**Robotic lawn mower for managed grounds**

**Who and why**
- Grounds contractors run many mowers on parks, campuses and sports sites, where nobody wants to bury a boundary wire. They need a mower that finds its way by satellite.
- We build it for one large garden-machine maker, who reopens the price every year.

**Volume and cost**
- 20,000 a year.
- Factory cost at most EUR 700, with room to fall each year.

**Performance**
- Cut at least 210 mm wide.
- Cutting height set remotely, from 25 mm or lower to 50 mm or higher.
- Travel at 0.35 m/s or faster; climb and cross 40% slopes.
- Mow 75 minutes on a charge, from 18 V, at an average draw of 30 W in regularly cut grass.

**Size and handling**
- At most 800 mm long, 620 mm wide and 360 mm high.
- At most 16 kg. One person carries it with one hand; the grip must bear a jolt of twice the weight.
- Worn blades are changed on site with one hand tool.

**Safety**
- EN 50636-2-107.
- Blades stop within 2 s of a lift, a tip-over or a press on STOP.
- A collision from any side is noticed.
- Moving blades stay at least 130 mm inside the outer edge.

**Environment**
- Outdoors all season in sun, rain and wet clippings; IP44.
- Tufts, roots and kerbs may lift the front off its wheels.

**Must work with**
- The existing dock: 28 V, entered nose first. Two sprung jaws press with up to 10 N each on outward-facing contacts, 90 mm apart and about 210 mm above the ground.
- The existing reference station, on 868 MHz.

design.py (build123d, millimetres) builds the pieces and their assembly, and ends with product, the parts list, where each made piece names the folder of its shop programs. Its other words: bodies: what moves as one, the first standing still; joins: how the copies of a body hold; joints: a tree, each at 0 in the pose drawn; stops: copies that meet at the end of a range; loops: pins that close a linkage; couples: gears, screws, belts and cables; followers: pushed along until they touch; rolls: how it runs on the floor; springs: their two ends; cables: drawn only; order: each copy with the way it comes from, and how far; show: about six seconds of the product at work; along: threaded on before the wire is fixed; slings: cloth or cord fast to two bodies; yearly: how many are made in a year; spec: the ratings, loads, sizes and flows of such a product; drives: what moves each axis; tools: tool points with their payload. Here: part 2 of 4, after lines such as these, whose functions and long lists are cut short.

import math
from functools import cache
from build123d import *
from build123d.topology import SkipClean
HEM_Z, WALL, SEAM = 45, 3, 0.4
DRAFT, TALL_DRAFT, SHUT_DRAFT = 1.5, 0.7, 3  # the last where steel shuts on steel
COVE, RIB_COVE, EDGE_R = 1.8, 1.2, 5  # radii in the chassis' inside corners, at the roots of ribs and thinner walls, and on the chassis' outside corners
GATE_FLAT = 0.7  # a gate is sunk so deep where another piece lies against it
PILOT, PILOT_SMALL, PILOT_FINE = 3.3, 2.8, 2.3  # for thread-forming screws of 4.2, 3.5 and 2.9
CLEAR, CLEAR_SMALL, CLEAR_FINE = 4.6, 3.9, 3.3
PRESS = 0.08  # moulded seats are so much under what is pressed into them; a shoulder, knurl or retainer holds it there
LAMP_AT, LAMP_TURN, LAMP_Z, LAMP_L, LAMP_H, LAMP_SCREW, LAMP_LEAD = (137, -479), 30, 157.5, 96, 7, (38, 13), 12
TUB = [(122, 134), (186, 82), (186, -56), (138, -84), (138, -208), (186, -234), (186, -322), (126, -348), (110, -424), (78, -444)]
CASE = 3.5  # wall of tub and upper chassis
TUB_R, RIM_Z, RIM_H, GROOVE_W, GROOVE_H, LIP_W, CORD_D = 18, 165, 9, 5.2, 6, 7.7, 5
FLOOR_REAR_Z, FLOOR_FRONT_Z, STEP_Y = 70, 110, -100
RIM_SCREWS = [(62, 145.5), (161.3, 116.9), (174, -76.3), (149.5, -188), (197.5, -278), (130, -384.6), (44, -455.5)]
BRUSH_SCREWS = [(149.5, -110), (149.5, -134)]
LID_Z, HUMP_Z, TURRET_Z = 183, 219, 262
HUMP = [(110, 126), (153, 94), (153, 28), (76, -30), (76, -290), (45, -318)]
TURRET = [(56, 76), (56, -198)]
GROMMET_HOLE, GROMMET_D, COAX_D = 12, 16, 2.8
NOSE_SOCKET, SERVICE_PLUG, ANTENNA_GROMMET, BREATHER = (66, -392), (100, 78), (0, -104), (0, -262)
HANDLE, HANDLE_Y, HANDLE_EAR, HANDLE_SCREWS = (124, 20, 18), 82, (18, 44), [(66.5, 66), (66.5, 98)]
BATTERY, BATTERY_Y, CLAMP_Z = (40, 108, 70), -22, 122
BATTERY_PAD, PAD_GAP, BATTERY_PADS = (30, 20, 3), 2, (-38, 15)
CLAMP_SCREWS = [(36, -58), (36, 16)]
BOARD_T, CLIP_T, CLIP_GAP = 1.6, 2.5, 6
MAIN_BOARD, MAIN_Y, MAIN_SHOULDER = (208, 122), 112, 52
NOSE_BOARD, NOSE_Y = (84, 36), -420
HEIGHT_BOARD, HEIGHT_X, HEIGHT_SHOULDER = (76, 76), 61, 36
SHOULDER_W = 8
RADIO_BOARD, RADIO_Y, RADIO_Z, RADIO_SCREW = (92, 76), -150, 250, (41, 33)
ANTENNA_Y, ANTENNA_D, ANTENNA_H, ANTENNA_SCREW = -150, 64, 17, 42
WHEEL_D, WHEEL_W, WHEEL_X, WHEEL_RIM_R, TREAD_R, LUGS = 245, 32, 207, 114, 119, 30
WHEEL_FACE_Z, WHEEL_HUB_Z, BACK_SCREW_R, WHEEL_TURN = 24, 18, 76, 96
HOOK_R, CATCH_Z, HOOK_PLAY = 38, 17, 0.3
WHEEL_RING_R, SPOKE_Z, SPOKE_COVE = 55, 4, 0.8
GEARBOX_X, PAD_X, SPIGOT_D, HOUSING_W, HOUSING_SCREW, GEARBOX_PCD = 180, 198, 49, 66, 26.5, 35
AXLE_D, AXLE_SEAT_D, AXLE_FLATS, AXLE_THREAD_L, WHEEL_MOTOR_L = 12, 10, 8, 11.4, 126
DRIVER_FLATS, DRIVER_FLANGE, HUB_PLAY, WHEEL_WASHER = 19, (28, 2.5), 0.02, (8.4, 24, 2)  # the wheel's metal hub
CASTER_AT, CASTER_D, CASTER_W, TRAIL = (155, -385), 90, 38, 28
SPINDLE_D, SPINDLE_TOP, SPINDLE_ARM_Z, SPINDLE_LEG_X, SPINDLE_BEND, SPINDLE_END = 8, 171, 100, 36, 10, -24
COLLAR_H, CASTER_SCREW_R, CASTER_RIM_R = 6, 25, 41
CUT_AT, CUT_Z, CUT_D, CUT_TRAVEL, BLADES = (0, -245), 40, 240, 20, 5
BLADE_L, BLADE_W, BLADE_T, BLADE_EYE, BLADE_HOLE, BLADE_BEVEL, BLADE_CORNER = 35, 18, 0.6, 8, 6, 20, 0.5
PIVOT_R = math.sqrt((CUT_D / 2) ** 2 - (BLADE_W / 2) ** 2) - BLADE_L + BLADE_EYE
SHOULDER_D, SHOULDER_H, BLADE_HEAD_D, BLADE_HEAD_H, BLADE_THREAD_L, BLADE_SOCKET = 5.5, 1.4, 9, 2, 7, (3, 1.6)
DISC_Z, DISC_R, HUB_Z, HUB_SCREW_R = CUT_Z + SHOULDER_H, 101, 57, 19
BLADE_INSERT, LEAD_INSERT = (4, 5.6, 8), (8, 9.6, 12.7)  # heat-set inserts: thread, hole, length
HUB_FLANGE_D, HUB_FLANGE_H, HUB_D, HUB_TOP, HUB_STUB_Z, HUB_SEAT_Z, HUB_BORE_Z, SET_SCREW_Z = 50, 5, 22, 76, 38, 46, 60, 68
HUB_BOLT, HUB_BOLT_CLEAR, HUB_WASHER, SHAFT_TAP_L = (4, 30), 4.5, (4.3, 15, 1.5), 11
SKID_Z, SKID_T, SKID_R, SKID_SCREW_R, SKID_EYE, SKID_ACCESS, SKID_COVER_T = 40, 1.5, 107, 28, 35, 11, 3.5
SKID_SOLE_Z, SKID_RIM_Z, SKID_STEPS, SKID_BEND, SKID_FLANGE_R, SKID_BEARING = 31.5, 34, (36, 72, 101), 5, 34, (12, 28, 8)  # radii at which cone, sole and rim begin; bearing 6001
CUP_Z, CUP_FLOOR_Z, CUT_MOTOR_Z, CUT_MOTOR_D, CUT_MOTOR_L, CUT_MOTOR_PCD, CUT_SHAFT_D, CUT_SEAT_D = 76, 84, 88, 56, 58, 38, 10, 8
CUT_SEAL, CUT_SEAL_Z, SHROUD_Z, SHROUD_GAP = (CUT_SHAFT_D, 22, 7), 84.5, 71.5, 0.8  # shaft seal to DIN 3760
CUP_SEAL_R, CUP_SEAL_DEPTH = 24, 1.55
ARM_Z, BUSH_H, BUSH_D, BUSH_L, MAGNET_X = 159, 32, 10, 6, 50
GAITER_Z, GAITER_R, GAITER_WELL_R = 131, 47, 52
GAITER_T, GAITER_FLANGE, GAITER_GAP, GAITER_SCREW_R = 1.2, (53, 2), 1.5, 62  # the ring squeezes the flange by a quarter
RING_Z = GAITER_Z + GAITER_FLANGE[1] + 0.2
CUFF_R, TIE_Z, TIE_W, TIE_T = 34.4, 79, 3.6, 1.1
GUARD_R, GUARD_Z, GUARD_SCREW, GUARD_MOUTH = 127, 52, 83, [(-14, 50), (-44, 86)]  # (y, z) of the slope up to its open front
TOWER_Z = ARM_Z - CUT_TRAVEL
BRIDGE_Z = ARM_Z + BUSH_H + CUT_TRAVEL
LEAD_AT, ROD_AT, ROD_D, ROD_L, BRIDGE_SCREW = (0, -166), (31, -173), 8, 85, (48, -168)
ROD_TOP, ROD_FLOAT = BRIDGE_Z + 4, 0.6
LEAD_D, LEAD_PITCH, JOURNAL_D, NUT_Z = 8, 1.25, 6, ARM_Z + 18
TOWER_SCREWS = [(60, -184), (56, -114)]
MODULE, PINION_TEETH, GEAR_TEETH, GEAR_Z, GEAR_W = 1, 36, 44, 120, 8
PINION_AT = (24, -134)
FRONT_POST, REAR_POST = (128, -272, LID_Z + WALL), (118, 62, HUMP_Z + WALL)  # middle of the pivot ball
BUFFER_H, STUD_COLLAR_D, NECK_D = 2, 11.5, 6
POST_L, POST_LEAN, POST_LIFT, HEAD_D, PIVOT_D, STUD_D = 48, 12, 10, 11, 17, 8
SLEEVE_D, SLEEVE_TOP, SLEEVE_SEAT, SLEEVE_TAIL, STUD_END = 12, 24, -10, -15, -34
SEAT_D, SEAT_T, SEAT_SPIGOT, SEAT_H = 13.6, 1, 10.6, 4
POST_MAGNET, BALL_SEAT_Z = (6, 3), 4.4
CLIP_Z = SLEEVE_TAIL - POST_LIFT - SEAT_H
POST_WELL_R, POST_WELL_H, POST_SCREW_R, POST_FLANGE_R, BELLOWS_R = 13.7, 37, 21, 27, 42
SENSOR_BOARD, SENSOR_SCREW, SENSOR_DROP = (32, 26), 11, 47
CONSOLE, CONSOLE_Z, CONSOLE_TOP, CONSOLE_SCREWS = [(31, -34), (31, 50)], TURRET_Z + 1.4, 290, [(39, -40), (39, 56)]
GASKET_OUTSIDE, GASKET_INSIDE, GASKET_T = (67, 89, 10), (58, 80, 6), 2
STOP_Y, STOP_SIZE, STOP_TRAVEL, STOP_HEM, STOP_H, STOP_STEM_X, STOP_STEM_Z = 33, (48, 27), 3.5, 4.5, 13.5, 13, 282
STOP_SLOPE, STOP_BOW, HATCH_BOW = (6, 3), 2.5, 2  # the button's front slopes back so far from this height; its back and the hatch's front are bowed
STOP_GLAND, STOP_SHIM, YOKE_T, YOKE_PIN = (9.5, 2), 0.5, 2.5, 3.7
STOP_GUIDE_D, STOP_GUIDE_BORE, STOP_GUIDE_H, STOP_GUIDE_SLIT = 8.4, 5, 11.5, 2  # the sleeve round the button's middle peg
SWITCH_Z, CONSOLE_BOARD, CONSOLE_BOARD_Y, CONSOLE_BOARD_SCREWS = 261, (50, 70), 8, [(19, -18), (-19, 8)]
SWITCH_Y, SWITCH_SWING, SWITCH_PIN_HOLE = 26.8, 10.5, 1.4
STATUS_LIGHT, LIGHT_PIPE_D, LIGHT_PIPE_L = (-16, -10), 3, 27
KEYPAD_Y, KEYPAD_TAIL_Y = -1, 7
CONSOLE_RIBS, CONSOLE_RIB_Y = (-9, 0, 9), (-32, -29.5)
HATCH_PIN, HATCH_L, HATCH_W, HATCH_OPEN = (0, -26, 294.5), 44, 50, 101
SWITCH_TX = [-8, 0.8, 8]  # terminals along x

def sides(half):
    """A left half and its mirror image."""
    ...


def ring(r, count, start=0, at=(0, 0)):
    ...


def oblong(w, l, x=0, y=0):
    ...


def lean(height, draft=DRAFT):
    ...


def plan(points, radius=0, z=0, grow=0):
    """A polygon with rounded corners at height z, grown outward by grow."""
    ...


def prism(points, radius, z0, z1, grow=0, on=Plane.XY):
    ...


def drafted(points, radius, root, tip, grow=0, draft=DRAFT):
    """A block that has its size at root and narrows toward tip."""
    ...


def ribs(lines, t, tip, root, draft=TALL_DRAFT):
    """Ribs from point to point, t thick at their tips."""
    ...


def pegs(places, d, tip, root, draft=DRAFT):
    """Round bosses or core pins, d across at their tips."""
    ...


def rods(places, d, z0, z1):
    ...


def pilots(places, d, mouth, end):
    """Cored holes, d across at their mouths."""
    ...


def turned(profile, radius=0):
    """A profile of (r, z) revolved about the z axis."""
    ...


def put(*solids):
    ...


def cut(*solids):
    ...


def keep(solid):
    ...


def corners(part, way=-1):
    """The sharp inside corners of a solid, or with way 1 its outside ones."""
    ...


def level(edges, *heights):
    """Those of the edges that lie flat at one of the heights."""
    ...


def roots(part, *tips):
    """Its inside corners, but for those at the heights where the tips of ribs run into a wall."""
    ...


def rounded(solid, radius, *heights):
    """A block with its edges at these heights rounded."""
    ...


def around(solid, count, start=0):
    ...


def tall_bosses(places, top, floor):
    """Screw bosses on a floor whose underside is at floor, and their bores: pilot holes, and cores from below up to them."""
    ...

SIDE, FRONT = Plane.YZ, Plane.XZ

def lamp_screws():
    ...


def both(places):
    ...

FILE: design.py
def make_carrying_handle():
    """A ribbed bar across the pocket under the tail; the mower hangs from it nose down."""
    (length, width, high), (ear_w, ear_l), top = HANDLE, HANDLE_EAR, FLOOR_REAR_Z
    section = [(HANDLE_Y - width / 2, top), (HANDLE_Y - width / 2 + 0.6, top - high, 7), (HANDLE_Y + width / 2 - 0.6, top - high, 7), (HANDLE_Y + width / 2, top)]
    hollow = [(y, z + 2 * WALL * (z == top), *r) for y, z, *r in section]
    with BuildPart() as handle:
        put(prism(section, 0, -length, length, 0, SIDE) & drafted(oblong(length, 2 * width, 0, HANDLE_Y), 0, top, top - high - 1, 0, 12))
        put([drafted(oblong(ear_w + 4, ear_l, s * (HANDLE_SCREWS[0][0] - 2), HANDLE_Y), 5, top, top - CASE) for s in (1, -1)])
        cut(prism(hollow, 0, -length, length, -WALL, SIDE) & drafted(oblong(length, 2 * width, 0, HANDLE_Y), 0, top, top - high, -WALL, 12))
        put(ribs([((x, HANDLE_Y - width / 2 + 2), (x, HANDLE_Y + width / 2 - 2)) for x in range(-40, 41, 16)], 1.6, top - 1, top - high + 2.6))
        cut(rods(both(HANDLE_SCREWS), CLEAR, top - CASE, top))
    return handle.part


def post_screws(post):
    return ring(POST_SCREW_R, 3, 90, post)


def radio_screws():
    return oblong(2 * RADIO_SCREW[0], 2 * RADIO_SCREW[1], 0, RADIO_Y)


def antenna_screws():
    return [(s * ANTENNA_SCREW, ANTENNA_Y) for s in (1, -1)]


def lid_levels(wall):
    """The three steps of the upper chassis, or of the room inside it, with their shoulders and feet rounded."""
    steps = ((TUB, TUB_R, RIM_Z, LID_Z, 3), (HUMP, 14, LID_Z - WALL, HUMP_Z, 2), (TURRET, 14, HUMP_Z - WALL, TURRET_Z, 2))
    shoulder, foot = (COVE, EDGE_R) if wall else (EDGE_R, COVE)
    base, *upper = [rounded(drafted(sides(half), r, z0 - (wall and k > 0), z1 - wall, -wall, draft), shoulder, z1 - wall) for k, (half, r, z0, z1, draft) in enumerate(steps)]
    form = base.fuse(*upper).solid()
    return form.fillet(foot, corners(form))


def make_upper_chassis():
    posts = both([FRONT_POST, REAR_POST])
    ears = both(RIM_SCREWS + BRUSH_SCREWS)
    with BuildPart() as lid:
        put(lid_levels(0), drafted(sides(TUB), TUB_R, RIM_Z, RIM_Z + WALL, LIP_W))
        put([Pos(x, y, LID_Z) * turned([(BELLOWS_R - 2.4, -1), (BELLOWS_R + 0.1, -1), (BELLOWS_R - 0.1, 7), (BELLOWS_R - 2.1, 7)]) for x, y, _ in both([FRONT_POST])])  # collars for the bellows
        cut(lid_levels(CASE).cut(*ribs([((-130, y), (130, y)) for y in (-364, -402)] + [((x, -322), (x, -442)) for x in (-40, 0, 40)], 2, LID_Z - 13, LID_Z - 1, DRAFT)))
        put([pegs([(x, y)], 2 * POST_WELL_R + 4, z - POST_WELL_H - 2.5, z - WALL - 1, 0.6)[0] for x, y, z in posts])
        fillet([e for e in roots(lid.part, LID_Z - 13) if e.geom_type != GeomType.CIRCLE or abs(e.radius - BELLOWS_R) > 0.5], RIB_COVE)  # but for the corner that a bellows' hem stands in
        put(pegs(ears, 10.4, RIM_Z + WALL, RIM_Z))
        cut(rods(ears, CLEAR, RIM_Z, RIM_Z + WALL))
        put(drafted(sides(TUB), TUB_R, RIM_Z, RIM_Z - 2.5, 3.9, 3).cut(drafted(sides(TUB), TUB_R, RIM_Z - 2.5, RIM_Z, 1.5, 3)))  # the tongue that presses the cord
        for x, y, z in posts:
            top, floor = z - WALL, z - POST_WELL_H
            sensor = [(x + s * SENSOR_SCREW, y) for s in (1, -1)]
            put(pegs(post_screws((x, y)), 7.4, top - 12, top - 1), pegs(sensor, 6, z - SENSOR_DROP, floor - 2))
            cut(rounded(pegs([(x, y)], 2 * POST_WELL_R - 0.6, floor, top, 0.6)[0], RIB_COVE, floor), pilots(post_screws((x, y)), PILOT_SMALL, top, top - 10), pilots(sensor, PILOT_FINE, z - SENSOR_DROP, floor - 1.5))
        put(pegs(both(CONSOLE_SCREWS) + antenna_screws(), 7.4, TURRET_Z - 11.5, TURRET_Z - 1), pegs(radio_screws(), 6, RADIO_Z, TURRET_Z - 1))
        cut(pilots(both(CONSOLE_SCREWS) + antenna_screws(), PILOT_SMALL, TURRET_Z, TURRET_Z - 9.5), pilots(radio_screws(), PILOT_FINE, RADIO_Z, TURRET_Z - CASE))
        cut(prism(sides(CONSOLE), 8, TURRET_Z - 4, TURRET_Z, -2.5), rods([ANTENNA_GROMMET], GROMMET_HOLE, TURRET_Z - 4, TURRET_Z), rods([BREATHER], GROMMET_HOLE, HUMP_Z - 4, HUMP_Z))
        lead_in = prism([(MAIN_Y, LID_Z - 15), (MAIN_Y + 8, LID_Z - 15), (MAIN_Y, LID_Z + 1)], 0, -80, 80, 0, SIDE)
        put([rib.cut(lead_in) for rib in ribs([((x, MAIN_Y + 1.3), (x, HUMP[0][1] - 3)) for x in (-70.5, -16, 28, 70.5)], 1.6, LID_Z - 14, HUMP_Z - 1)])  # back the main board between its sockets
    return lid.part


def make_battery_clamp():
    top, pack = FLOOR_REAR_Z + CASE + BATTERY[2] + PAD_GAP, oblong(BATTERY[0], BATTERY[1], 0, BATTERY_Y)
    with BuildPart() as clamp:
        put(drafted(pack, 3, CLAMP_Z, top + 2.5, 3.4), [prism(oblong(2 * x + 12, 14, 0, y), 5, CLAMP_Z, CLAMP_Z + WALL) for x, y in CLAMP_SCREWS])
        put(ribs([((-20, y), (20, y)) for y in (BATTERY_Y - 44, BATTERY_Y + 24)] + [((s * 19, BATTERY_Y - 44), (s * 19, BATTERY_Y + 24)) for s in (1, -1)], 1.6, top + 7, top + 2, DRAFT))
        fillet(level(corners(clamp.part), top + 2.5, CLAMP_Z + WALL), RIB_COVE)
        cut(rounded(drafted(pack, 3, CLAMP_Z, top, 0.9), RIB_COVE, top), rods(both(CLAMP_SCREWS), CLEAR, CLAMP_Z, CLAMP_Z + WALL))
        cut(prism(oblong(26, 20, 0, BATTERY_Y + 40), 4, top - 1, top + 3), rods([(0, BATTERY_Y - 10)], 20, top - 1, top + 3))  # for the lead, and for a finger
    return clamp.part


def make_board_clip():
    with BuildPart() as clip:
        put(drafted(oblong(17, 10, -3.5, 0), 2, 0, CLIP_T))
        cut(rods([(0, 0)], CLEAR, 0, CLIP_T))
    return clip.part


def guard_mouth():
    """Opens the guard's front, so that the grass reaches the blades upright at every height of cut."""
    return prism([*GUARD_MOUTH, (-2 * GUARD_R, GUARD_MOUTH[1][1]), (-2 * GUARD_R, GUARD_MOUTH[0][1])], 0, -2 * GUARD_R, 2 * GUARD_R, 0, SIDE)


def make_guard():
    top = FLOOR_FRONT_Z
    with BuildPart() as guard:
        put(turned([(GUARD_R - 18, top), (GUARD_R + 3.4, top), (GUARD_R + 2.6, GUARD_Z), (GUARD_R + 0.6, GUARD_Z), (GUARD_R - 0.4, top - WALL), (GUARD_R - 18, top - WALL)]))
        put(around(ribs([((GUARD_R - 14, 0), (GUARD_R + 0.5, 0))], 1.8, top - 22, top - 2, DRAFT)[0], 12))
        cut(rods(oblong(2 * GUARD_SCREW, 2 * GUARD_SCREW), CLEAR, top - WALL, top), guard_mouth())
    return guard.part


# ---- Console
def console_pin(x0, x1, d):
    return Solid.make_cylinder(d / 2, x1 - x0, Plane((x0, HATCH_PIN[1], HATCH_PIN[2]), z_dir=(1, 0, 0)))


def stop_stems():
    return [(s * STOP_STEM_X, STOP_Y) for s in (1, -1)]


def console_foot():
    return [(45, -46), (45, 62)]


def make_console():
    guide, guide_top = (0, STOP_Y), CONSOLE_TOP + STOP_GUIDE_H
    with BuildPart() as console:
        put(drafted(sides(CONSOLE), 8, CONSOLE_Z, CONSOLE_TOP, 0, 2), drafted(sides(console_foot()), 7, CONSOLE_Z, CONSOLE_Z + WALL))
        cut(drafted(sides(CONSOLE), 8, CONSOLE_Z, CONSOLE_TOP - WALL, -2.8, 2))
        put(ribs([((-CONSOLE[0][0] + 2, STOP_Y + y), (CONSOLE[0][0] - 2, STOP_Y + y)) for y in (-8.5, 8.5)], 1.7, CONSOLE_TOP - 13, CONSOLE_TOP - 1))  # take a palm's blow on the button
        put(pegs(CONSOLE_BOARD_SCREWS, 7.2, SWITCH_Z, CONSOLE_TOP - 1))
        put(pegs([guide], STOP_GUIDE_D, guide_top, CONSOLE_TOP - 1, TALL_DRAFT))  # guides the button high above its stems' holes, so that it cannot cock
        fillet(roots(console.part, CONSOLE_TOP - 13), RIB_COVE)
        cut(pilots([guide], STOP_GUIDE_BORE, guide_top, CONSOLE_TOP), ribs([(guide, (0, STOP_Y + STOP_GUIDE_D))], STOP_GUIDE_SLIT, CONSOLE_TOP, guide_top))  # a slit drains the bore
        put(pegs(both(CONSOLE_SCREWS), 8, TURRET_Z, CONSOLE_Z + 1), pegs(stop_stems(), 12.4, STOP_STEM_Z, CONSOLE_TOP - 1))
        put([drafted(oblong(4, 9, s * 18, HATCH_PIN[1]), 1, CONSOLE_TOP - 1, HATCH_PIN[2] + 3.4) for s in (1, -1)])  # the hatch's lugs
        put(ribs([((x, CONSOLE_RIB_Y[0]), (x, CONSOLE_RIB_Y[1])) for x in CONSOLE_RIBS], 2, CONSOLE_TOP + 2.5, CONSOLE_TOP - 1, 3))  # the comb ahead of the hinge
        cut(rods(both(CONSOLE_SCREWS), CLEAR_SMALL, TURRET_Z, CONSOLE_TOP), console_pin(-25, 25, 3 - PRESS))
        cut(pilots(stop_stems(), 7.6, CONSOLE_TOP, STOP_STEM_Z), rods(stop_stems(), STOP_GLAND[0], CONSOLE_TOP - STOP_GLAND[1], CONSOLE_TOP), pilots(CONSOLE_BOARD_SCREWS, PILOT_SMALL, SWITCH_Z, CONSOLE_TOP - WALL))
        cut(prism(oblong(12, 2, 0, KEYPAD_TAIL_Y), 0.8, CONSOLE_TOP - 4, CONSOLE_TOP), rods([STATUS_LIGHT], LIGHT_PIPE_D - PRESS, CONSOLE_TOP - 4, CONSOLE_TOP))  # for the keypad's tail and the light pipe
    return console.part


def make_console_gasket():
    with BuildPart() as gasket:
        with BuildSketch():
            RectangleRounded(*GASKET_OUTSIDE)
            RectangleRounded(*GASKET_INSIDE, mode=Mode.SUBTRACT)
        extrude(amount=GASKET_T)
    return gasket.part


def stop_cap(wall):
    """The button's outside, or the room inside it."""
    (w, l), foot = STOP_SIZE, CONSOLE_TOP + STOP_HEM
    front, back, top = STOP_Y - l / 2, STOP_Y + l / 2, foot + STOP_H
    outline = [(-w / 2, front), (w / 2, front), (w / 2, back - STOP_BOW), (0, back + STOP_BOW / 2, 60), (-w / 2, back - STOP_BOW)]
    side = [(front - 1, foot - 9), (back + 9, foot - 9), (back + 9, top), (front + STOP_SLOPE[0], top, 3), (front - 1, foot + STOP_SLOPE[1])]
    return drafted(outline, 4, foot, top + 1, -wall, 6) & prism(side, 0, -w, w, -wall, SIDE)


def make_stop_button():
    """Its middle peg is its end stop and slides in a sleeve on the console: pressed at an edge it still goes down square, and gives the switch its whole travel."""
    inside = CONSOLE_TOP + STOP_HEM + STOP_H - 2.5
    with BuildPart() as button:
        put(stop_cap(0))
        cut(stop_cap(2.5))
        put(pegs(stop_stems(), 6.9, STOP_STEM_Z, inside + 0.5, TALL_DRAFT), pegs([(0, STOP_Y)], 4.4, CONSOLE_TOP + STOP_TRAVEL, inside + 0.5, TALL_DRAFT))  # stems, which slide through greased O-rings
        cut(pilots(stop_stems(), PILOT_SMALL, STOP_STEM_Z, inside))
    return button.part


def make_stop_yoke():
    """Joins the button's stems inside the console."""
    foot = STOP_STEM_Z - YOKE_T
    with BuildPart() as yoke:
        put(drafted(oblong(2 * STOP_STEM_X + 11, 11), 4, STOP_STEM_Z, foot), pegs([(0, 0)], 3.6, foot - YOKE_PIN, foot + 1))
        cut(rods([(x, 0) for x, _ in stop_stems()], CLEAR_SMALL, foot, STOP_STEM_Z))
    return yoke.part


def hatch_eyes():
    return [drafted(oblong(4.3, 12, s * 13.6, HATCH_PIN[1] + 1.5), 0, CONSOLE_TOP, HATCH_PIN[2] + 3, 0, SHUT_DRAFT) for s in (1, -1)]


def make_hatch():
    _, y, z = HATCH_PIN
    front, back, side = y + 6, y + HATCH_L, HATCH_W / 2
    lid = [(-side, front + HATCH_BOW / 2), (0, front - HATCH_BOW, 80), (side, front + HATCH_BOW / 2), (side, back), (-side, back)]
    with BuildPart() as hatch:
        put(drafted(lid, 4, CONSOLE_TOP, z + 3.2, 0, 8))
        cut(rounded(drafted(lid, 4, CONSOLE_TOP, z + 1.2, -2, 8), 1, z + 1.2))
        tail = [(y + 8, z - 3), (y + 8, z + 3), (y - 4, z + 3), (y - 3, z - 3)]  # its corner meets the console when it stands open
        put([prism(tail, 0, -20, 20, 0, SIDE) & eye for eye in hatch_eyes()])
        cut(console_pin(-25, 25, 3.25))
    return hatch.part


# ---- Body posts, about the middle of the pivot ball
def make_post_flange():
    """Two of these, face to face, hold a post's pivot ball; the sleeve's lean ends against the flared bore."""
    with BuildPart() as flange:
        put(turned([(7.5, 0), (POST_FLANGE_R, 0), (POST_FLANGE_R - 0.1, WALL), (POST_WELL_R - 0.2, WALL), (POST_WELL_R - 0.4, 8), (8.35, 8), (7.5, BALL_SEAT_Z)]))
        Sphere(PIVOT_D / 2 + 0.15, mode=Mode.SUBTRACT)
        cut(rods(post_screws((0, 0)), CLEAR_SMALL, 0, WALL))
    return flange.part


def make_post_sleeve():
    r = PIVOT_D / 2
    flat = r - GATE_FLAT
    with BuildPart() as sleeve:
        Sphere(r)
        cut(prism([(flat, 0), (flat - lean(r), r), (r + 1, r), (r + 1, -r), (flat - lean(r), -r)], 0, -r, r, 0, FRONT))  # a flat keeps the gate's scar off the flanges' seat
        put(pegs([(0, 0)], SLEEVE_D - 0.5, SLEEVE_TOP, 0, TALL_DRAFT), pegs([(0, 0)], SLEEVE_D + 0.4, SLEEVE_SEAT, 0, 1), pegs([(0, 0)], 10.6, SLEEVE_TAIL, SLEEVE_SEAT, 1))
        cut([peg for end in (SLEEVE_TAIL, SLEEVE_TOP) for peg in pegs([(0, 0)], STUD_D + 0.2, 0, end, 0.6)])
    return sleeve.part


def make_spring_seat():
    """Lies on a stud's clip, and carries and centres the end of the lift spring."""
    bore = STUD_D / 2 + 0.1
    with BuildPart() as seat:
        put(turned([(bore, 0), (SEAT_D / 2, 0), (SEAT_D / 2, SEAT_T), (SEAT_SPIGOT / 2, SEAT_T), (SEAT_SPIGOT / 2 - 0.15, SEAT_H), (bore + 0.05, SEAT_H)]))
    return seat.part


def stud_neck():
    """(r, z) from the collar's rim up to where the neck runs into the ball at 45 degrees."""
    z, r, tangent = SLEEVE_TOP + BUFFER_H + 2, NECK_D / 2, HEAD_D / 2 / math.sqrt(2)
    return [(STUD_COLLAR_D / 2, z), (r + 1, z + 4), (r, POST_L - 9), (r, POST_L - 2 * tangent + r), (tangent, POST_L - tangent)]


def make_post_stud():
    r, collar, ball = STUD_D / 2, SLEEVE_TOP + BUFFER_H, HEAD_D / 2
    pocket, floor = POST_MAGNET[0] / 2 + 0.05, STUD_END + POST_MAGNET[1]
    with BuildPart() as stud:
        with BuildSketch(Plane.XZ):
            with BuildLine():
                Polyline((0, POST_L + ball), (0, floor), (pocket, floor), (pocket, STUD_END), (r - 0.4, STUD_END), (r, STUD_END + 0.4), (r, CLIP_Z - 0.75), (3, CLIP_Z - 0.75), (3, CLIP_Z), (r, CLIP_Z),
                         (r, collar), (STUD_COLLAR_D / 2, collar), *stud_neck())
                ThreePointArc(stud_neck()[-1], (ball, POST_L), (0, POST_L + ball))
            make_face()
        revolve(axis=Axis.Z)
    return stud.part


def skin_of(line, t):
    """A thin wall along a line of (r, z), as a profile."""
    spots = [Vector(p) for p in line]
    ways = [(b - a).normalized() for a, b in zip(spots, spots[1:])]
    out = [Vector(a.Y + b.Y, -a.X - b.X) * (t / (1 + a.dot(b))) for a, b in zip(ways[:1] + ways, ways + ways[-1:])]
    return [(p.X, p.Y) for p in spots + [p + n for p, n in zip(spots, out)][::-1]]


def make_post_boot():
    """A thick cone of Shore 60 rubber: it closes a rear post's well, and is the spring that centres the body."""
    with BuildPart() as boot:
        put(turned([(POST_WELL_R - 1, WALL), (17.2, WALL), (16.8, 11), (9.4, 19.5), (8.8, 22), (5.45, 22), (5.55, 14.5), (POST_WELL_R - 1.2, 9)]))
    return boot.part


def make_bellows():
    r = BELLOWS_R
    with BuildPart() as bellows:
        put(turned(skin_of([(r - 0.85, -WALL), (r - 1, 5), (r - 2, 7), (r - 2.4, 17), (r - 4.5, 17), (r - 6, 11), (r - 11.5, 11), (r - 13, 18), (r - 19, 19.5), (5.55, 19.5), (5.45, 23.5)], 2)))
    return bellows.part


# ---- Drive wheels, along z from the inner face
@cache
def wheel_face(sunk):
    """All that lies behind the wheel's dished face, with its three channels and three notches; on the back these run on into the ring rib."""
    r, top, floor = WHEEL_RIM_R, WHEEL_W - 2.5 - sunk, WHEEL_FACE_Z - 0.8 - sunk
    dish = [(0, 0), (r - sunk, 0), (r - 1 - sunk, top, sunk / 2), (r - 12, top), (WHEEL_RING_R - 1, WHEEL_FACE_Z - sunk), (21 + sunk, WHEEL_FACE_Z - sunk, sunk / 2), (20.5 + sunk, WHEEL_HUB_Z - sunk, (WALL + sunk) / 2), (0, WHEEL_HUB_Z - sunk)]
    start, channel_w, notch_w = (48, 10.9, 16.5) if sunk else (56, 12, 14)
    channel = drafted([(start, -channel_w), (r + 14, -22), (r + 14, 22), (start, channel_w)], 0, WHEEL_W + 2 - sunk, floor, 6 + sunk / 3, 40)
    notch = drafted([(start, -notch_w), (100, 0), (start, notch_w)], 0, WHEEL_W - sunk, floor, 4 + sunk / 3, 40)
    if sunk:
        channel, notch = [hollow.cut(*rods([(0, 0)], 2 * WHEEL_RING_R, 0, WHEEL_W + 8)) for hollow in (channel, notch)]
    return turned(dish).cut(*around(channel, 3), *around(notch, 3, 60))


def wheel_room():
    """The hollows of the wheel's back, between hub, spokes, ring rib and screw bosses.."""
    r = WHEEL_RING_R
    spokes = [spoke for inner, turn in ((12, 30), (r - 0.5, 0)) for spoke in around(ribs([((inner, 0), (WHEEL_RIM_R, 0))], 2, SPOKE_Z, WHEEL_W, 1)[0], 6, turn)]
    hoop = turned([(r - 1, SPOKE_Z), (r + 1, SPOKE_Z), (r + 1.3, WHEEL_FACE_Z - 2), (r - 1.3, WHEEL_FACE_Z - 2)])
    hub = drafted(hexagon(DRIVER_FLATS), 1.5, WHEEL_HUB_Z - 1, DRIVER_FLANGE[1], CASE, 1)
    room = wheel_face(WALL).cut(*spokes, hoop, hub, *pegs(ring(BACK_SCREW_R, 3, 30), 8.4, 2.5, WHEEL_FACE_Z + WALL, 1)).solid()
    return room.fillet(SPOKE_COVE, [e for e in corners(room, 1) if (e @ 0.5).Z > SPOKE_Z + 0.01])


def axle_section(play):
    with BuildSketch() as section:
        Circle(AXLE_SEAT_D / 2 + play)
        Rectangle(AXLE_FLATS + 2 * play, 20, mode=Mode.INTERSECT)
    return section.sketch.face()


def hexagon(flats):
    return ring(flats / math.sqrt(3), 6)


def make_wheel_hub():
    """Takes the nut's clamp and the flats' torque, and hands the torque to the wheel by its hexagon.."""
    d, t = DRIVER_FLANGE
    with BuildPart() as hub:
        put(rods([(0, 0)], d, 0, t), prism(hexagon(DRIVER_FLATS), 1.5, t, WHEEL_HUB_Z))
        extrude(axle_section(HUB_PLAY), amount=WHEEL_HUB_Z, mode=Mode.SUBTRACT)
        chamfer(hub.faces().sort_by(Axis.Z)[-1].outer_wire().edges(), 0.4)
    return hub.part


def make_wheel():
    grip = WHEEL_HUB_Z - 7
    with BuildPart() as wheel:
        put(wheel_face(0))
        cut(wheel_room())
        put(around(drafted(oblong(2.4, 9, HOOK_R + 2.35), 0, WHEEL_FACE_Z - 2, CATCH_Z, 0, 0.6), 3))  # catches for the cap's hooks
        cut(prism(hexagon(DRIVER_FLATS), 1.5, grip, WHEEL_W, -PRESS / 2), drafted(hexagon(DRIVER_FLATS), 1.5, 0, grip, lean(grip, 0.6) - PRESS / 2, 0.6))  # the hub's seat and its lead-in
        cut(pilots(ring(BACK_SCREW_R, 3, 30), PILOT, 2, WHEEL_FACE_Z - 1), around(prism(oblong(4, 9, HOOK_R - 0.9, 0), 0.5, WHEEL_FACE_Z - 4, WHEEL_W), 3))
    return wheel.part


def make_tread():
    """Moulded onto the wheel, and keyed into its three channels."""
    r, foot = WHEEL_RIM_R, WHEEL_FACE_Z - 2
    lug = prism([(TREAD_R - 2, -4.5), (WHEEL_D / 2, -3), (WHEEL_D / 2, 3), (TREAD_R - 2, 4.5)], 0, 0, WHEEL_W - 5)
    key = drafted([(101, -8), (r, -15), (r, 15), (101, 8)], 1, foot, WHEEL_W, 0.8, 5)
    with BuildPart() as tread:
        put(turned([(r - 2, 0), (TREAD_R + 0.6, 0), (TREAD_R, WHEEL_W, 2.5), (r - 4, WHEEL_W), (r - 4.3, foot)]))
        put(around(lug, LUGS), around(key, 3))
        keep(turned([(0, 0), (WHEEL_D / 2, 0), (WHEEL_D / 2 - 0.3, WHEEL_W - 9), (TREAD_R, WHEEL_W - 4), (TREAD_R + 0.2, WHEEL_W), (0, WHEEL_W)]))
        cut(wheel_face(0))
    return tread.part


def make_wheel_back():
    with BuildPart() as back:
        put(turned([(DRIVER_FLANGE[0] / 2 + 0.5, 0), (WHEEL_RIM_R - 3.5, 0), (WHEEL_RIM_R - 3.7, 3.6), (WHEEL_RIM_R - 6, 3.6), (WHEEL_RIM_R - 6.2, 2.5), (DRIVER_FLANGE[0] / 2 + 0.5, 2.5)]))
        cut(rods(ring(BACK_SCREW_R, 3, 30), CLEAR, 0, 4))
    return back.part


def hook_taper():
    """A hook and the window over its barb share these leaning sides."""
    return drafted(oblong(8, 6.1, HOOK_R - 2.05), 0, WHEEL_W, CATCH_Z - 4, lean(WHEEL_W - CATCH_Z + HOOK_PLAY, SHUT_DRAFT), SHUT_DRAFT)


def cap_windows():
    return around(drafted(oblong(1.6, 7, HOOK_R + 1.6, 0), 0, WHEEL_W, CATCH_Z - HOOK_PLAY, 0.2, 0.7) & hook_taper(), 3)


def make_hub_cap():
    lobes = [p for k in range(3) for p in (*[(*ring(50, 1, k * 120 + a)[0], 6) for a in (-10, 10)], (*ring(29, 1, k * 120 + 36)[0], 14), (*ring(29, 1, k * 120 + 84)[0], 14))]
    barb, tip = CATCH_Z - HOOK_PLAY, CATCH_Z - 4
    hook = [(HOOK_R - 0.5, WHEEL_W - 3), (HOOK_R - 0.25, tip), (HOOK_R + 0.6, tip), (HOOK_R + 1.8, barb - 0.7), (HOOK_R + 1.8, barb), (HOOK_R + 0.8, barb), (HOOK_R + 0.8, WHEEL_W - 3)]
    with BuildPart() as cap:
        put(drafted(lobes, 0, WHEEL_FACE_Z, WHEEL_W - 2, 0, 15), pegs([(0, 0)], 40, WHEEL_W, WHEEL_W - 2.5, 30))
        cut(drafted(lobes, 0, WHEEL_FACE_Z, WHEEL_W - 4, -2, 15), pegs([(0, 0)], 37, WHEEL_W - 2, WHEEL_W - 4.5, 30))
        put(around(prism(hook, 0, -4, 4, 0, FRONT) & hook_taper(), 3))
        cut(cap_windows())
    return cap.part


def make_motor_housing():
    """Carries a wheel's gearmotor, bearings and seal."""
    flange, end, r = PAD_X - GEARBOX_X, WHEEL_X - GEARBOX_X - 1, SPIGOT_D / 2
    with BuildPart() as housing:
        put(turned([(8.5, 0), (r - 0.8, 0), (r - 0.2, 0.7), (r, flange), (r, flange + 3.5), (8.5, flange + 3.5)]), drafted(oblong(HOUSING_W, HOUSING_W), 6, flange, flange + 3.5))
        cut(pegs([(0, 0)], 2 * r - 6.4, 3.8, flange + 3.5, 1))
        put(pegs([(0, 0)], 27.9, end, 3, TALL_DRAFT), around(ribs([((13, 0), (r - 2, 0))], 2, flange + 2, 3, 1)[0], 4))
        fillet(roots(housing.part, 3, flange + 2), 1)  # the O-ring lies clear of the one under the flange
        cut(pegs(ring(GEARBOX_PCD / 2, 4, 45), 5.9, 3.5, 5, 5))  # flat seats for the sealing screws
        cut(rods([(0, 0)], 21 - PRESS, 1.8, 7), rods([(0, 0)], 21, 0, 1.8), pilots([(0, 0)], 19.6, 14, 7), pegs([(0, 0)], 21 - PRESS, 14, end - 7, 0.6), pegs([(0, 0)], 23.86, end - 7, end, 0.6))
        cut(rods(ring(GEARBOX_PCD / 2, 4, 45), 3.4, 0, 4), rods(oblong(2 * HOUSING_SCREW, 2 * HOUSING_SCREW), CLEAR, flange, end))
    return housing.part


# ---- Casters
def spindle_path():
    return [(0, 0, SPINDLE_TOP), (0, 0, SPINDLE_ARM_Z), (SPINDLE_LEG_X, 0, SPINDLE_ARM_Z), (SPINDLE_LEG_X, TRAIL, CASTER_D / 2), (SPINDLE_END, TRAIL, CASTER_D / 2)]


def make_caster_spindle():
    with BuildPart() as spindle:
        with BuildLine() as path:
            FilletPolyline(*spindle_path(), radius=SPINDLE_BEND)
        with BuildSketch(Plane.XY.offset(SPINDLE_TOP)):
            Circle(SPINDLE_D / 2)
        sweep(path=path.line)
        chamfer([f.outer_wire().edge() for f in spindle.faces().filter_by(GeomType.PLANE)], 0.6)
    return spindle.part

def make_caster_half():
    w = CASTER_W / 2
    with BuildPart() as half:
        put(turned([(9.9, 0), (38.5, 0), (CASTER_RIM_R, w), (38.6, w), (36.3, 2.5), (13.9, 2.5), (13.6, w), (11 - PRESS / 2, w), (11 - PRESS / 2, w - 7), (10.1, w - 7)]))
        put(pegs(ring(CASTER_SCREW_R, 3), 7.4, 12, 2), around(ribs([((13, 0), (37.2, 0))], 1.6, 7, 2, DRAFT)[0], 6, 30))
        fillet(roots(half.part, 7, w - 7), RIB_COVE)
        cut(pilots(ring(CASTER_SCREW_R, 3), PILOT_SMALL, 0, 12), rods(ring(CASTER_SCREW_R, 3, 60), CLEAR_SMALL, 0, 3))
        cut(drafted(oblong(10, 30, CASTER_RIM_R - GATE_FLAT + 5), 0, w, w - 8, 0, -DRAFT))  # a flat keeps the gate's scar clear of the tyre
    return half.part


def make_caster_tyre():
    w, r = CASTER_W / 2, CASTER_D / 2
    with BuildPart() as tyre:
        with BuildSketch(Plane.XZ):
            with BuildLine():
                Polyline((r - 1.8, w), (CASTER_RIM_R, w), (38.5, 0), (CASTER_RIM_R, -w), (r - 1.8, -w))
                ThreePointArc((r - 1.8, -w), (r, 0), (r - 1.8, w))
            make_face()
        revolve(axis=Axis.Z)
    return tyre.part


# ---- Cutting unit and height drive
def make_blade():
    """Hangs by its eye at the origin and reaches out along x; both long edges cut."""
    with BuildPart() as blade:
        with BuildSketch():
            with Locations((BLADE_L / 2 - BLADE_EYE, 0)):
                RectangleRounded(BLADE_L, BLADE_W, BLADE_CORNER)
            Circle(BLADE_HOLE / 2, mode=Mode.SUBTRACT)
        extrude(amount=BLADE_T)
        slope = math.tan(math.radians(BLADE_BEVEL))
        cut([prism([(s * BLADE_W / 2, 0), (s * BLADE_W / 2, 1), (s * (BLADE_W / 2 - 1 / slope), 1)], 0, -BLADE_L, BLADE_L, 0, SIDE) for s in (1, -1)])
    return blade.part


def blade_screw_profile():
    r, top = BLADE_HEAD_D / 2, SHOULDER_H + BLADE_THREAD_L
    return [(0, -BLADE_HEAD_H), (r - 0.6, -BLADE_HEAD_H), (r, -BLADE_HEAD_H + 0.6), (r, 0), (SHOULDER_D / 2, 0), (SHOULDER_D / 2, SHOULDER_H), (1.77, SHOULDER_H), (1.77, SHOULDER_H + 0.7), (2, SHOULDER_H + 0.9), (2, top), (0, top)]


def make_blade_screw():
    with BuildPart() as screw:
        put(turned(blade_screw_profile()))
        with BuildSketch(Plane.XY.offset(-BLADE_HEAD_H)):
            RegularPolygon(BLADE_SOCKET[0] / 2, 6, major_radius=False)
        extrude(amount=BLADE_SOCKET[1], mode=Mode.SUBTRACT)
    return screw.part


def make_disc():
    pivots = ring(PIVOT_R, BLADES)
    with BuildPart() as disc:
        put(turned([(8.6, HUB_Z), (36, HUB_Z), (77, DISC_Z + WALL), (DISC_R - 2.6, DISC_Z + WALL), (DISC_R - 2.4, DISC_Z + 8), (DISC_R - 0.2, DISC_Z + 8), (DISC_R, DISC_Z), (76.5, DISC_Z), (35.5, HUB_Z - WALL), (8.6, HUB_Z - WALL)]))
        put(pegs(pivots, 11.4, DISC_Z + 9, DISC_Z + 1), around(drafted(oblong(6, 9, DISC_R - 4.4), 0, DISC_Z + 1, DISC_Z + 8), BLADES))
        put(around(prism([(44, HUB_Z - 4), (44, HUB_Z - 2), (DISC_R - 1.5, DISC_Z + 7.5), (DISC_R - 1.5, DISC_Z + 1), (78, DISC_Z + 1)], 0, -1, 1, 0, FRONT), BLADES, 36))
        cut(rods(pivots, BLADE_INSERT[1], DISC_Z, DISC_Z + 9), rods(ring(HUB_SCREW_R, 3), 4.5, HUB_Z - 4, HUB_Z))
    return disc.part


def hub_outline():
    """(r, z) from the stub's end up to the top."""
    return [(5.5, HUB_STUB_Z), (6, HUB_STUB_Z + 0.5), (6, HUB_SEAT_Z), (7.9, HUB_SEAT_Z), (7.9, HUB_Z - 4), (8.5, HUB_Z - 3.4), (8.5, HUB_Z), (HUB_FLANGE_D / 2, HUB_Z), (HUB_FLANGE_D / 2, HUB_Z + HUB_FLANGE_H), (HUB_D / 2, HUB_Z + HUB_FLANGE_H), (HUB_D / 2, HUB_TOP - 0.5), (HUB_D / 2 - 0.5, HUB_TOP)]


def make_disc_hub():
    """A bolt through it draws it up against the shaft's shoulder; the set screw on the flat only takes the torque."""
    bolt, bore = HUB_BOLT_CLEAR / 2, CUT_SEAT_D / 2
    with BuildPart() as hub:
        put(turned([(bolt, HUB_STUB_Z), *hub_outline(), (bore, HUB_TOP), (bore, HUB_BORE_Z - 2), (bolt, HUB_BORE_Z - 3)]))
        cut(rods(ring(HUB_SCREW_R, 3), 4, HUB_Z, HUB_TOP), Solid.make_cylinder(2.5, HUB_D, Plane((0, 0, SET_SCREW_Z), z_dir=(0, -1, 0))))
    return hub.part


def skid_faces(r0, r1):
    """(r, z) of the plate's underside and top from r0 out to r1, with the radii of the bends: flat middle, cone, sole, upturned rim."""
    cone, sole, rim = SKID_STEPS
    rise = (SKID_RIM_Z - SKID_SOLE_Z) / (SKID_R - rim)
    under = [(r0, SKID_Z), (cone, SKID_Z), (sole, SKID_SOLE_Z), (rim, SKID_SOLE_Z), (r1, SKID_SOLE_Z + rise * (r1 - rim))]
    top = [*skin_of(under, -SKID_T)[:len(under):-1], (r1, under[-1][1] + SKID_T * math.hypot(1, rise))]  # the rim is trimmed upright
    bends = [(0, 0), (SKID_BEND, SKID_BEND + SKID_T), (SKID_BEND + SKID_T, SKID_BEND), (SKID_BEND + SKID_T, SKID_BEND), (0, 0)]
    return [[(*p, radii[k]) for p, radii in zip(face, bends)] for k, face in enumerate((under, top))]


def make_skid_plate():
    """A pressed dish: it slides on its sole, and its rim rides up over tufts."""
    under, top = skid_faces(SKID_EYE / 2, SKID_R)
    with BuildPart() as plate:
        put(turned(under + top[::-1]))
        cut(rods(ring(SKID_SCREW_R, 3), CLEAR_SMALL, SKID_SOLE_Z, HUB_Z), rods(ring(PIVOT_R, 3, 60), SKID_ACCESS, SKID_SOLE_Z, HUB_Z))  # the large ones let the driver through, to change a blade
    return plate.part


def make_skid_housing():
    foot, seat, top = SKID_Z + SKID_T, SKID_BEARING[1] / 2 - PRESS / 2, HUB_SEAT_Z + 2.5
    with BuildPart() as housing:
        put(turned([(seat - 1.8, HUB_SEAT_Z), (seat, HUB_SEAT_Z), (seat, HUB_STUB_Z + 1.2), (seat + 0.3, HUB_STUB_Z), (SKID_EYE / 2 - 0.2, HUB_STUB_Z), (SKID_EYE / 2 - 0.1, foot),
                    (SKID_FLANGE_R, foot), (SKID_FLANGE_R - 0.1, foot + CASE), (seat + 3.3, foot + CASE), (seat + 3.1, top), (seat - 1.9, top)]))
        put(pegs(ring(SKID_SCREW_R, 3), 7.2, foot + 9.5, foot + 2), around(ribs([((seat + 2, 0), (SKID_FLANGE_R - 1, 0))], 2, top - 0.3, foot + 2, DRAFT)[0], 6, 30))
        cut(pilots(ring(SKID_SCREW_R, 3), PILOT_SMALL, foot, foot + 10))
    return housing.part


def make_skid_cover():
    """Clamps the plate, and holds the bearing's outer ring from below."""
    foot, ring_r, dome = SKID_Z - SKID_COVER_T, SKID_BEARING[1] / 2 - 1.8, SKID_SOLE_Z + 0.2
    with BuildPart() as cover:
        put(turned([(0, dome), (ring_r + 0.5, dome), (ring_r + 3.5, foot), (SKID_FLANGE_R - 0.1, foot), (SKID_FLANGE_R, SKID_Z), (SKID_EYE / 2 + 0.2, SKID_Z), (SKID_EYE / 2 + 0.1, HUB_STUB_Z),
                    (ring_r, HUB_STUB_Z), (ring_r - 1, dome + 1.8), (0, dome + 1.8)]))
        cut(rods(ring(SKID_SCREW_R, 3), CLEAR_SMALL, foot - 1, SKID_Z))
    return cover.part


def gaiter_inside():
    folds, neck = [(36 + 9 * (k % 2), 88 + 5 * k) for k in range(8)], GAITER_R - GAITER_T - 0.2
    return [(31.8, CUP_Z + 1), (31.9, 85), *folds, (neck, GAITER_Z - WALL - 1), (neck, GAITER_Z + GAITER_FLANGE[1])]


def make_gaiter():
    r, t = GAITER_FLANGE
    with BuildPart() as gaiter:
        put(turned(skin_of(gaiter_inside(), GAITER_T)), turned([(32.4, CUP_Z + 1), (CUFF_R + 1, CUP_Z + 1), (CUFF_R + 1, TIE_Z - 0.3), (CUFF_R, TIE_Z - 0.3), (CUFF_R, 85), (32.4, 85)]))  # the cuff, which a tie draws onto the cup
        put(turned([(GAITER_R - 1, GAITER_Z), (r, GAITER_Z), (r, GAITER_Z + t), (GAITER_R - 1, GAITER_Z + t)]))  # the flange, which the ring clamps to the tub
    return gaiter.part


def make_gaiter_ring():
    """Its bead presses the gaiter's flange onto the tub; its ears bottom on their bosses."""
    bead, under, spigot = GAITER_Z + GAITER_GAP, RING_Z, GAITER_R - GAITER_T - 0.5
    top, mid, screws = under + WALL, (GAITER_R + GAITER_FLANGE[0]) / 2, ring(GAITER_SCREW_R, 4, 45)
    with BuildPart() as clamp:
        put(turned([(spigot - 2.4, top), (spigot - 2.2, GAITER_Z - 4), (spigot - 0.6, GAITER_Z - 4), (spigot, under), (mid - 1.4, under), (mid - 1, bead), (mid + 1, bead), (mid + 1.4, under), (GAITER_WELL_R + 2.9, under), (GAITER_WELL_R + WALL, top)]))
        put(around(drafted(oblong(17, 12, GAITER_SCREW_R - 2.5), 3, top, under), 4, 45), pegs(screws, 8, bead, under + 1))
        cut(rods(screws, CLEAR_SMALL, bead, top))
    return clamp.part


def make_carriage():
    x, y = CUT_AT
    guides, magnet = both([ROD_AT]), [(MAGNET_X, y)]
    arm = [(35.5, y - 35.5, 35), (35.5, y + 12), (41, ROD_AT[1] - 4), (39, ROD_AT[1] + 9), (9, LEAD_AT[1] + 11)]
    with BuildPart() as carriage:
        put(pegs([CUT_AT], 64.4, CUP_Z, ARM_Z, TALL_DRAFT), drafted(sides(arm), 5, ARM_Z, ARM_Z + WALL))
        put([Pos(at) * Rot(0, 0, 90) * pegs([(0, 0)], d, top, ARM_Z + 1, draft)[0] for places, d, top, draft in ((guides, 14.4, ARM_Z + BUSH_H, TALL_DRAFT), ([LEAD_AT], 17, NUT_Z, 1)) for at in places])
        put(ribs([((s * 31.6, y + 4), (s * 31, ROD_AT[1] - 5)) for s in (1, -1)], 2.2, ARM_Z + 22, ARM_Z, 1), ribs([((s * 7, LEAD_AT[1] - 1), (s * 26, ROD_AT[1] + 1)) for s in (1, -1)], 2.2, NUT_Z - 1, ARM_Z, 1))
        fillet(roots(carriage.part, ARM_Z + 22, NUT_Z - 1), RIB_COVE)
        put(drafted(oblong(30, 11, MAGNET_X - 10, y), 4, ARM_Z, ARM_Z + WALL), pegs(magnet, 8.4, ARM_Z + 6, ARM_Z + 1))
        cut(rounded(pegs([CUT_AT], 58.6, CUT_MOTOR_Z, ARM_Z + 15, TALL_DRAFT)[0], RIB_COVE, CUT_MOTOR_Z), rounded(pegs([CUT_AT], 58, CUP_FLOOR_Z, CUP_Z)[0], COVE, CUP_FLOOR_Z))
        cut(Pos(CUT_AT) * turned([(31.2, CUP_Z), (34, CUP_Z), (34, CUP_Z + 2.8)]))  # the chamfer leads the cup into the gaiter
        put(pegs([CUT_AT], 27.6, SHROUD_Z, CUP_FLOOR_Z + 1, 1))  # the seal's seat, and a shroud round the hub that keeps grass from winding on the shaft
        fillet(level(corners(carriage.part), CUP_FLOOR_Z), 0.8)  # clear of the motor screws' heads
        cut(pegs([CUT_AT], HUB_D + 2 * SHROUD_GAP, HUB_TOP + 0.8, SHROUD_Z, 1), rods([CUT_AT], CUT_SEAL[1] - PRESS, HUB_TOP, CUT_SEAL_Z), rods([CUT_AT], 16.2, CUP_Z, CUT_MOTOR_Z), rods(ring(CUT_MOTOR_PCD / 2, 4, 45, CUT_AT), 4.5, CUP_Z, CUT_MOTOR_Z))
        cut(Pos(CUT_AT) * turned(oblong(2.6, CUP_SEAL_DEPTH, CUP_SEAL_R, CUT_MOTOR_Z - CUP_SEAL_DEPTH / 2)))  # an O-ring's groove, outside the motor's screws
        cut(rods(guides, BUSH_D - PRESS, ARM_Z, ARM_Z + BUSH_L), pilots(guides, ROD_D + 0.9, ARM_Z + BUSH_H, ARM_Z + BUSH_L), pegs(guides, BUSH_D - PRESS, ARM_Z + BUSH_H - BUSH_L, ARM_Z + BUSH_H, 0.6))
        cut(pilots([LEAD_AT], 8.6, NUT_Z, ARM_Z), rods([LEAD_AT], LEAD_INSERT[1], NUT_Z - LEAD_INSERT[2], NUT_Z - 9), pegs([LEAD_AT], LEAD_INSERT[1], NUT_Z - 9, NUT_Z, 0.6), rods(magnet, 5.05, ARM_Z + 4, ARM_Z + 6))
    return carriage.part


def height_motor_screws():
    return ring(HEIGHT_RING / 2, 3, 90, (PINION_AT[0], PINION_AT[1] + HEIGHT_OFF))


def rod_seats(z0, z1):
    """The guide rods lie loose between these blind seats; the right one floats sideways, so that the carriage cannot bind."""
    return [*rods([ROD_AT], ROD_D + 0.1, z0, z1), prism(oblong(ROD_D + ROD_FLOAT, ROD_D + 0.1, -ROD_AT[0], ROD_AT[1]), ROD_D / 2, z0, z1)]


def make_tower():
    foot, guides, y = TOWER_Z - WALL, both([ROD_AT]), BRIDGE_SCREW[1]
    line, half = [(44, -186), (44, -151, 3.4)], 1.1  # the middle of its wall, which is open to the front
    walls = drafted(sides(line), 0, foot + 1, BRIDGE_Z, half + lean(BRIDGE_Z - foot, 0.6), 0.6).cut(drafted(sides([(44, -200), line[1]]), 0, BRIDGE_Z, foot, -half, 0.6))
    with BuildPart() as tower:
        put(drafted(sides([(67, -190), (67, -106)]), 5, foot, TOWER_Z), walls)
        put(pegs(guides, 13.4, ROD_TOP - ROD_L - 2, foot), pegs([LEAD_AT], 11.6, GEAR_Z + GEAR_W + 0.3, foot))
        bosses, bores = tall_bosses(both([BRIDGE_SCREW]), BRIDGE_Z, foot)
        put(bosses)
        cut(bores)
        fillet(roots(tower.part, BRIDGE_Z - 15, BRIDGE_Z - 17.5), RIB_COVE)
        put(pegs(height_motor_screws(), 7, foot - 0.6, foot))
        cut(rod_seats(ROD_TOP - ROD_L, TOWER_Z), rods([LEAD_AT], JOURNAL_D + 0.2, GEAR_Z, TOWER_Z), rods([PINION_AT], 12.3, foot, TOWER_Z))
        cut(rods(height_motor_screws(), 3.4, foot - 1, TOWER_Z), rods(both(TOWER_SCREWS), CLEAR, foot, TOWER_Z))
    return tower.part


def make_tower_bridge():
    guides, top = both([ROD_AT]), BRIDGE_Z + WALL
    outline = sides([(54, -183), (54, -149.5)])
    with BuildPart() as bridge:
        put(drafted(outline, 5, BRIDGE_Z, top), pegs(guides, 13, top + 3.5, top - 1), pegs([LEAD_AT], 11.4, top + 3.5, top - 1), ribs([((-41, -153), (41, -153))], 2, top + 5, top - 1, DRAFT))
        cut(rod_seats(BRIDGE_Z, ROD_TOP + 0.3), rods([LEAD_AT], JOURNAL_D + 0.2, BRIDGE_Z, top + 4), rods(both([BRIDGE_SCREW]), CLEAR, BRIDGE_Z, top))
    return bridge.part


def lead_screw_outline():
    r, j = LEAD_D / 2, JOURNAL_D / 2
    return [(j - 0.5, GEAR_Z), (j, GEAR_Z + 0.5), (j, TOWER_Z), (r, TOWER_Z), (r, BRIDGE_Z - 0.3), (j, BRIDGE_Z - 0.3), (j, BRIDGE_Z + 5.5), (j - 0.5, BRIDGE_Z + 6)]


def make_lead_screw():
    with BuildPart() as screw:
        put(turned([(0, GEAR_Z), *lead_screw_outline(), (0, BRIDGE_Z + 6)]))
    return screw.part


def gear_outline(teeth, backlash=0.15):
    pitch = MODULE * teeth / 2
    base, root, tip = pitch * math.cos(math.radians(20)), pitch - 1.25 * MODULE, pitch + MODULE

    def flank(r, k, s):
        roll = math.acos(min(base / r, 1))
        a = 2 * math.pi * k / teeth + s * ((math.pi * MODULE - backlash) / (4 * pitch) + math.tan(math.radians(20)) - math.radians(20) - math.tan(roll) + roll)
        return Vector(r * math.cos(a), r * math.sin(a))

    edges = []
    for k in range(teeth):
        edges += [Edge.make_three_point_arc(*[flank(r, k, -1) for r in (root, pitch, tip)]), Edge.make_line(flank(tip, k, -1), flank(tip, k, 1))]
        edges += [Edge.make_three_point_arc(*[flank(r, k, 1) for r in (tip, pitch, root)]), Edge.make_line(flank(root, k, 1), flank(root, k + 1, -1))]
    return Face(Wire(edges))


def gear_blank(teeth):
    extrude(gear_outline(teeth), amount=GEAR_W)
    rim = MODULE * teeth / 2 - 3.6
    cut(turned([(6, GEAR_W), (6.2, 2.5), (rim - 0.2, 2.5), (rim, GEAR_W)]))


def make_pinion():
    with BuildPart() as pinion:
        gear_blank(PINION_TEETH)
        with BuildSketch() as bore:
            Circle((HEIGHT_SHAFT - PRESS) / 2)
            with Locations((0, -3.5)):
                Rectangle(8, 2, mode=Mode.SUBTRACT)
        extrude(amount=GEAR_W, mode=Mode.SUBTRACT)
    return pinion.part


def make_gear():
    with BuildPart() as gear:
        gear_blank(GEAR_TEETH)
        cut(rods([(0, 0)], JOURNAL_D - PRESS, 0, GEAR_W))
    return gear.part


# ---- Circuit boards, bare
def shouldered(length, height, shoulder):
    half = [(length / 2, 0), (length / 2, shoulder), (length / 2 - SHOULDER_W, shoulder, 1), (length / 2 - SHOULDER_W, height)]
    return sides(half if shoulder < height else half[:2])


SWITCH_PINS = [(0, SWITCH_Y + y - CONSOLE_BOARD_Y) for y in SWITCH_TX]
BOARDS = {  # outline, screw holes, their diameter
    "main": (shouldered(*MAIN_BOARD, MAIN_SHOULDER), [], 0),
    "nose": (shouldered(*NOSE_BOARD, NOSE_BOARD[1]), [], 0),
    "height": (shouldered(*HEIGHT_BOARD, HEIGHT_SHOULDER), [], 0),
    "radio": (oblong(*RADIO_BOARD), oblong(2 * RADIO_SCREW[0], 2 * RADIO_SCREW[1]), 3.2),
    "post": (oblong(*SENSOR_BOARD), [(s * SENSOR_SCREW, 0) for s in (1, -1)], 3.2),
    "lamp": (oblong(LAMP_L - 8, 15, 0, 10), lamp_screws(), 3.2),
    "console": (oblong(*CONSOLE_BOARD), [(x, y - CONSOLE_BOARD_Y) for x, y in CONSOLE_BOARD_SCREWS], 3.8),
}

SOCKETS = {  # x and y on the board and the height of the mouth; 0 for one that faces +y
    "main": {"left wheel": (82, 108, 10), "charging": (63, 108, 11), "lamps": (49, 113, 6), "nose": (36, 108, 6), "height sensors": (20, 108, 6),
             "ribbon": (-4, 108, 9), "battery": (-27, 108, 11), "height motor": (-43, 108, 7), "cutting": (-60, 108, 10), "right wheel": (-82, 108, 10), "main switch": (-27, 82, 11)},
    "nose": {"loom": (-13, 27, 6)},
    "height": {"loom": (16, 50, 6)},
    "radio": {"ribbon": (-21, -29, 9), "antenna": (0, -28, 10), "console": (20, -29, 6), "left rear post": (38, -22, 6), "right rear post": (-38, -22, 6), "left front post": (38, -12, 6), "right front post": (-38, -12, 6)},
    "post": {"lead": (0, 8.4, 0)},
    "lamp": {"lead": (0, LAMP_LEAD, 12)},
    "console": {"lead": (0, -14, 6), "keypad": (0, -28, 2)},
}


def bare_board(name, leads=()):
    outline, screws, d = BOARDS[name]
    with BuildPart() as board:
        extrude(plan(outline), amount=BOARD_T)
        if screws:
            cut(rods(screws, d, 0, BOARD_T), rods(leads, SWITCH_PIN_HOLE, 0, BOARD_T))
    return board.part


def make_main_board():
    return bare_board("main")


def make_nose_board():
    return bare_board("nose")


def make_height_board():
    return bare_board("height")


def make_radio_board():
    return bare_board("radio")


def make_post_board():
    return bare_board("post")


def make_lamp_board():
    return bare_board("lamp")


def make_console_board():
    return bare_board("console", SWITCH_PINS)


# ---- Springs, drawn as tubes of their fitted length
LIFT_SPRING = dict(wire=0.8, outer=12.7, active_coils=5, free_length=27, fitted_length=SLEEVE_SEAT - CLIP_Z - SEAT_T)
STOP_SPRING = dict(wire=0.8, outer=10, active_coils=6, free_length=23, fitted_length=STOP_HEM + STOP_H - 2.5 - STOP_SHIM)


def tube(bore, d, length):
    with BuildPart() as part:
        with BuildSketch():
            Circle(d / 2)
            if bore:
                Circle(bore / 2, mode=Mode.SUBTRACT)
        extrude(amount=length)
    return part.part


def make_lift_spring():
    return tube(LIFT_SPRING["outer"] - 2 * LIFT_SPRING["wire"], LIFT_SPRING["outer"], LIFT_SPRING["fitted_length"])


def make_stop_spring():
    return tube(STOP_SPRING["outer"] - 2 * STOP_SPRING["wire"], STOP_SPRING["outer"], STOP_SPRING["fitted_length"])


# ---- Bought parts
def spun(profile):
    with BuildPart() as part:
        put(turned(profile))
    return part.part


def screw(d, length, head, high, point=0.12):
    """A pan or button head screw; its drive is drawn as a hexagon"""
    with BuildPart() as part:
        put(turned([(0, -length), (d * (0.1 if point > 0.5 else 0.38), -length), (d / 2, point * d - length), (d / 2, 0), (head / 2, 0), (head / 2, high / 2), (head / 3.2, high), (0, high)]))
        with BuildSketch(Plane.XY.offset(high)):
            RegularPolygon(d * 0.42, 6)
        extrude(amount=-high * 0.6, mode=Mode.SUBTRACT)
    return part.part


def tapping(d, length):
    return screw(d, length, round(1.9 * d, 1), round(0.83 * d, 1), 0.8)


def set_screw(d, length):
    with BuildPart() as part:
        put(turned([(0, -length), (0.38 * d, -length), (d / 2, 0.12 * d - length), (d / 2, 0), (0, 0)]))
        with BuildSketch():
            RegularPolygon(d / 4, 6, major_radius=False)
        extrude(amount=-d / 2, mode=Mode.SUBTRACT)
    return part.part


def nut(d, flats, high, collar=0):
    with BuildPart() as part:
        with BuildSketch():
            RegularPolygon(flats / 2, 6, major_radius=False)
        extrude(amount=high)
        if collar:
            put(pegs([(0, 0)], flats - 2.6, high + collar, high, 20))
        cut(rods([(0, 0)], d, 0, high + collar))
    return part.part


def make_e_clip():
    with BuildPart() as clip:
        with BuildSketch():
            Circle(6)
            Circle(3, mode=Mode.SUBTRACT)
            with Locations((5, 0)):
                Rectangle(10, 5.2, mode=Mode.SUBTRACT)
        extrude(amount=0.7)
    return clip.part


def pin(d, length):
    c = d / 10
    return spun([(0, 0), (d / 2 - c, 0), (d / 2, c), (d / 2, length - c), (d / 2 - c, length), (0, length)])


def inner_ring(bore, shoulder, width):
    return tube(bore, shoulder, width)


def outer_ring(shoulder, d, width):
    r = shoulder / 2 + 0.05
    return spun([(r, 0.3), (d / 2 - 1.6, 0.3), (d / 2 - 1.6, 0), (d / 2 - 0.3, 0), (d / 2, 0.3), (d / 2, width - 0.3), (d / 2 - 0.3, width), (d / 2 - 1.6, width), (d / 2 - 1.6, width - 0.3), (r, width - 0.3)])


def lip_seal(shaft, d, width):
    """Its air side lies on z = 0."""
    r, out = shaft / 2, d / 2
    return spun([(out - 0.35, 0), (out, 0.7), (out, width - 0.7), (out - 0.35, width), (out - 1.4, width), (out - 1.4, 2), (r + 2.1, 2), (r + 2.1, width - 0.4), (r + 1.6, width - 0.4), (r, width - 2), (r + 1.4, 2), (r + 1.5, 0)])


def o_ring(bore, cord):
    with BuildPart() as seal:
        Torus((bore + cord) / 2, cord / 2)
    return seal.part


def make_seal_cord():
    with BuildPart() as cord:
        path = plan(sides(TUB), TUB_R, 0, GROOVE_W / 2).outer_wire()
        with BuildSketch(Plane(path @ 0, z_dir=path % 0)):
            Circle(CORD_D / 2)
        sweep(path=path)
    return cord.part


def grommet(bore, top=2):
    r, hole = GROMMET_D / 2, GROMMET_HOLE / 2
    return spun([(bore / 2, top), (r, top, 0.8), (r, 0), (hole, 0), (hole, -CASE), (r - 0.8, -CASE), (hole, -CASE - 2), (bore / 2, -CASE - 2)])


def make_collar():
    with BuildPart() as collar:
        put(turned([(4, 0), (8, 0), (8, COLLAR_H - 1), (6, COLLAR_H - 1), (6, COLLAR_H), (4, COLLAR_H)]))
        cut(Solid.make_cylinder(1.5, 9, Plane((0, 0, 2.5), z_dir=(0, -1, 0))))
    return collar.part
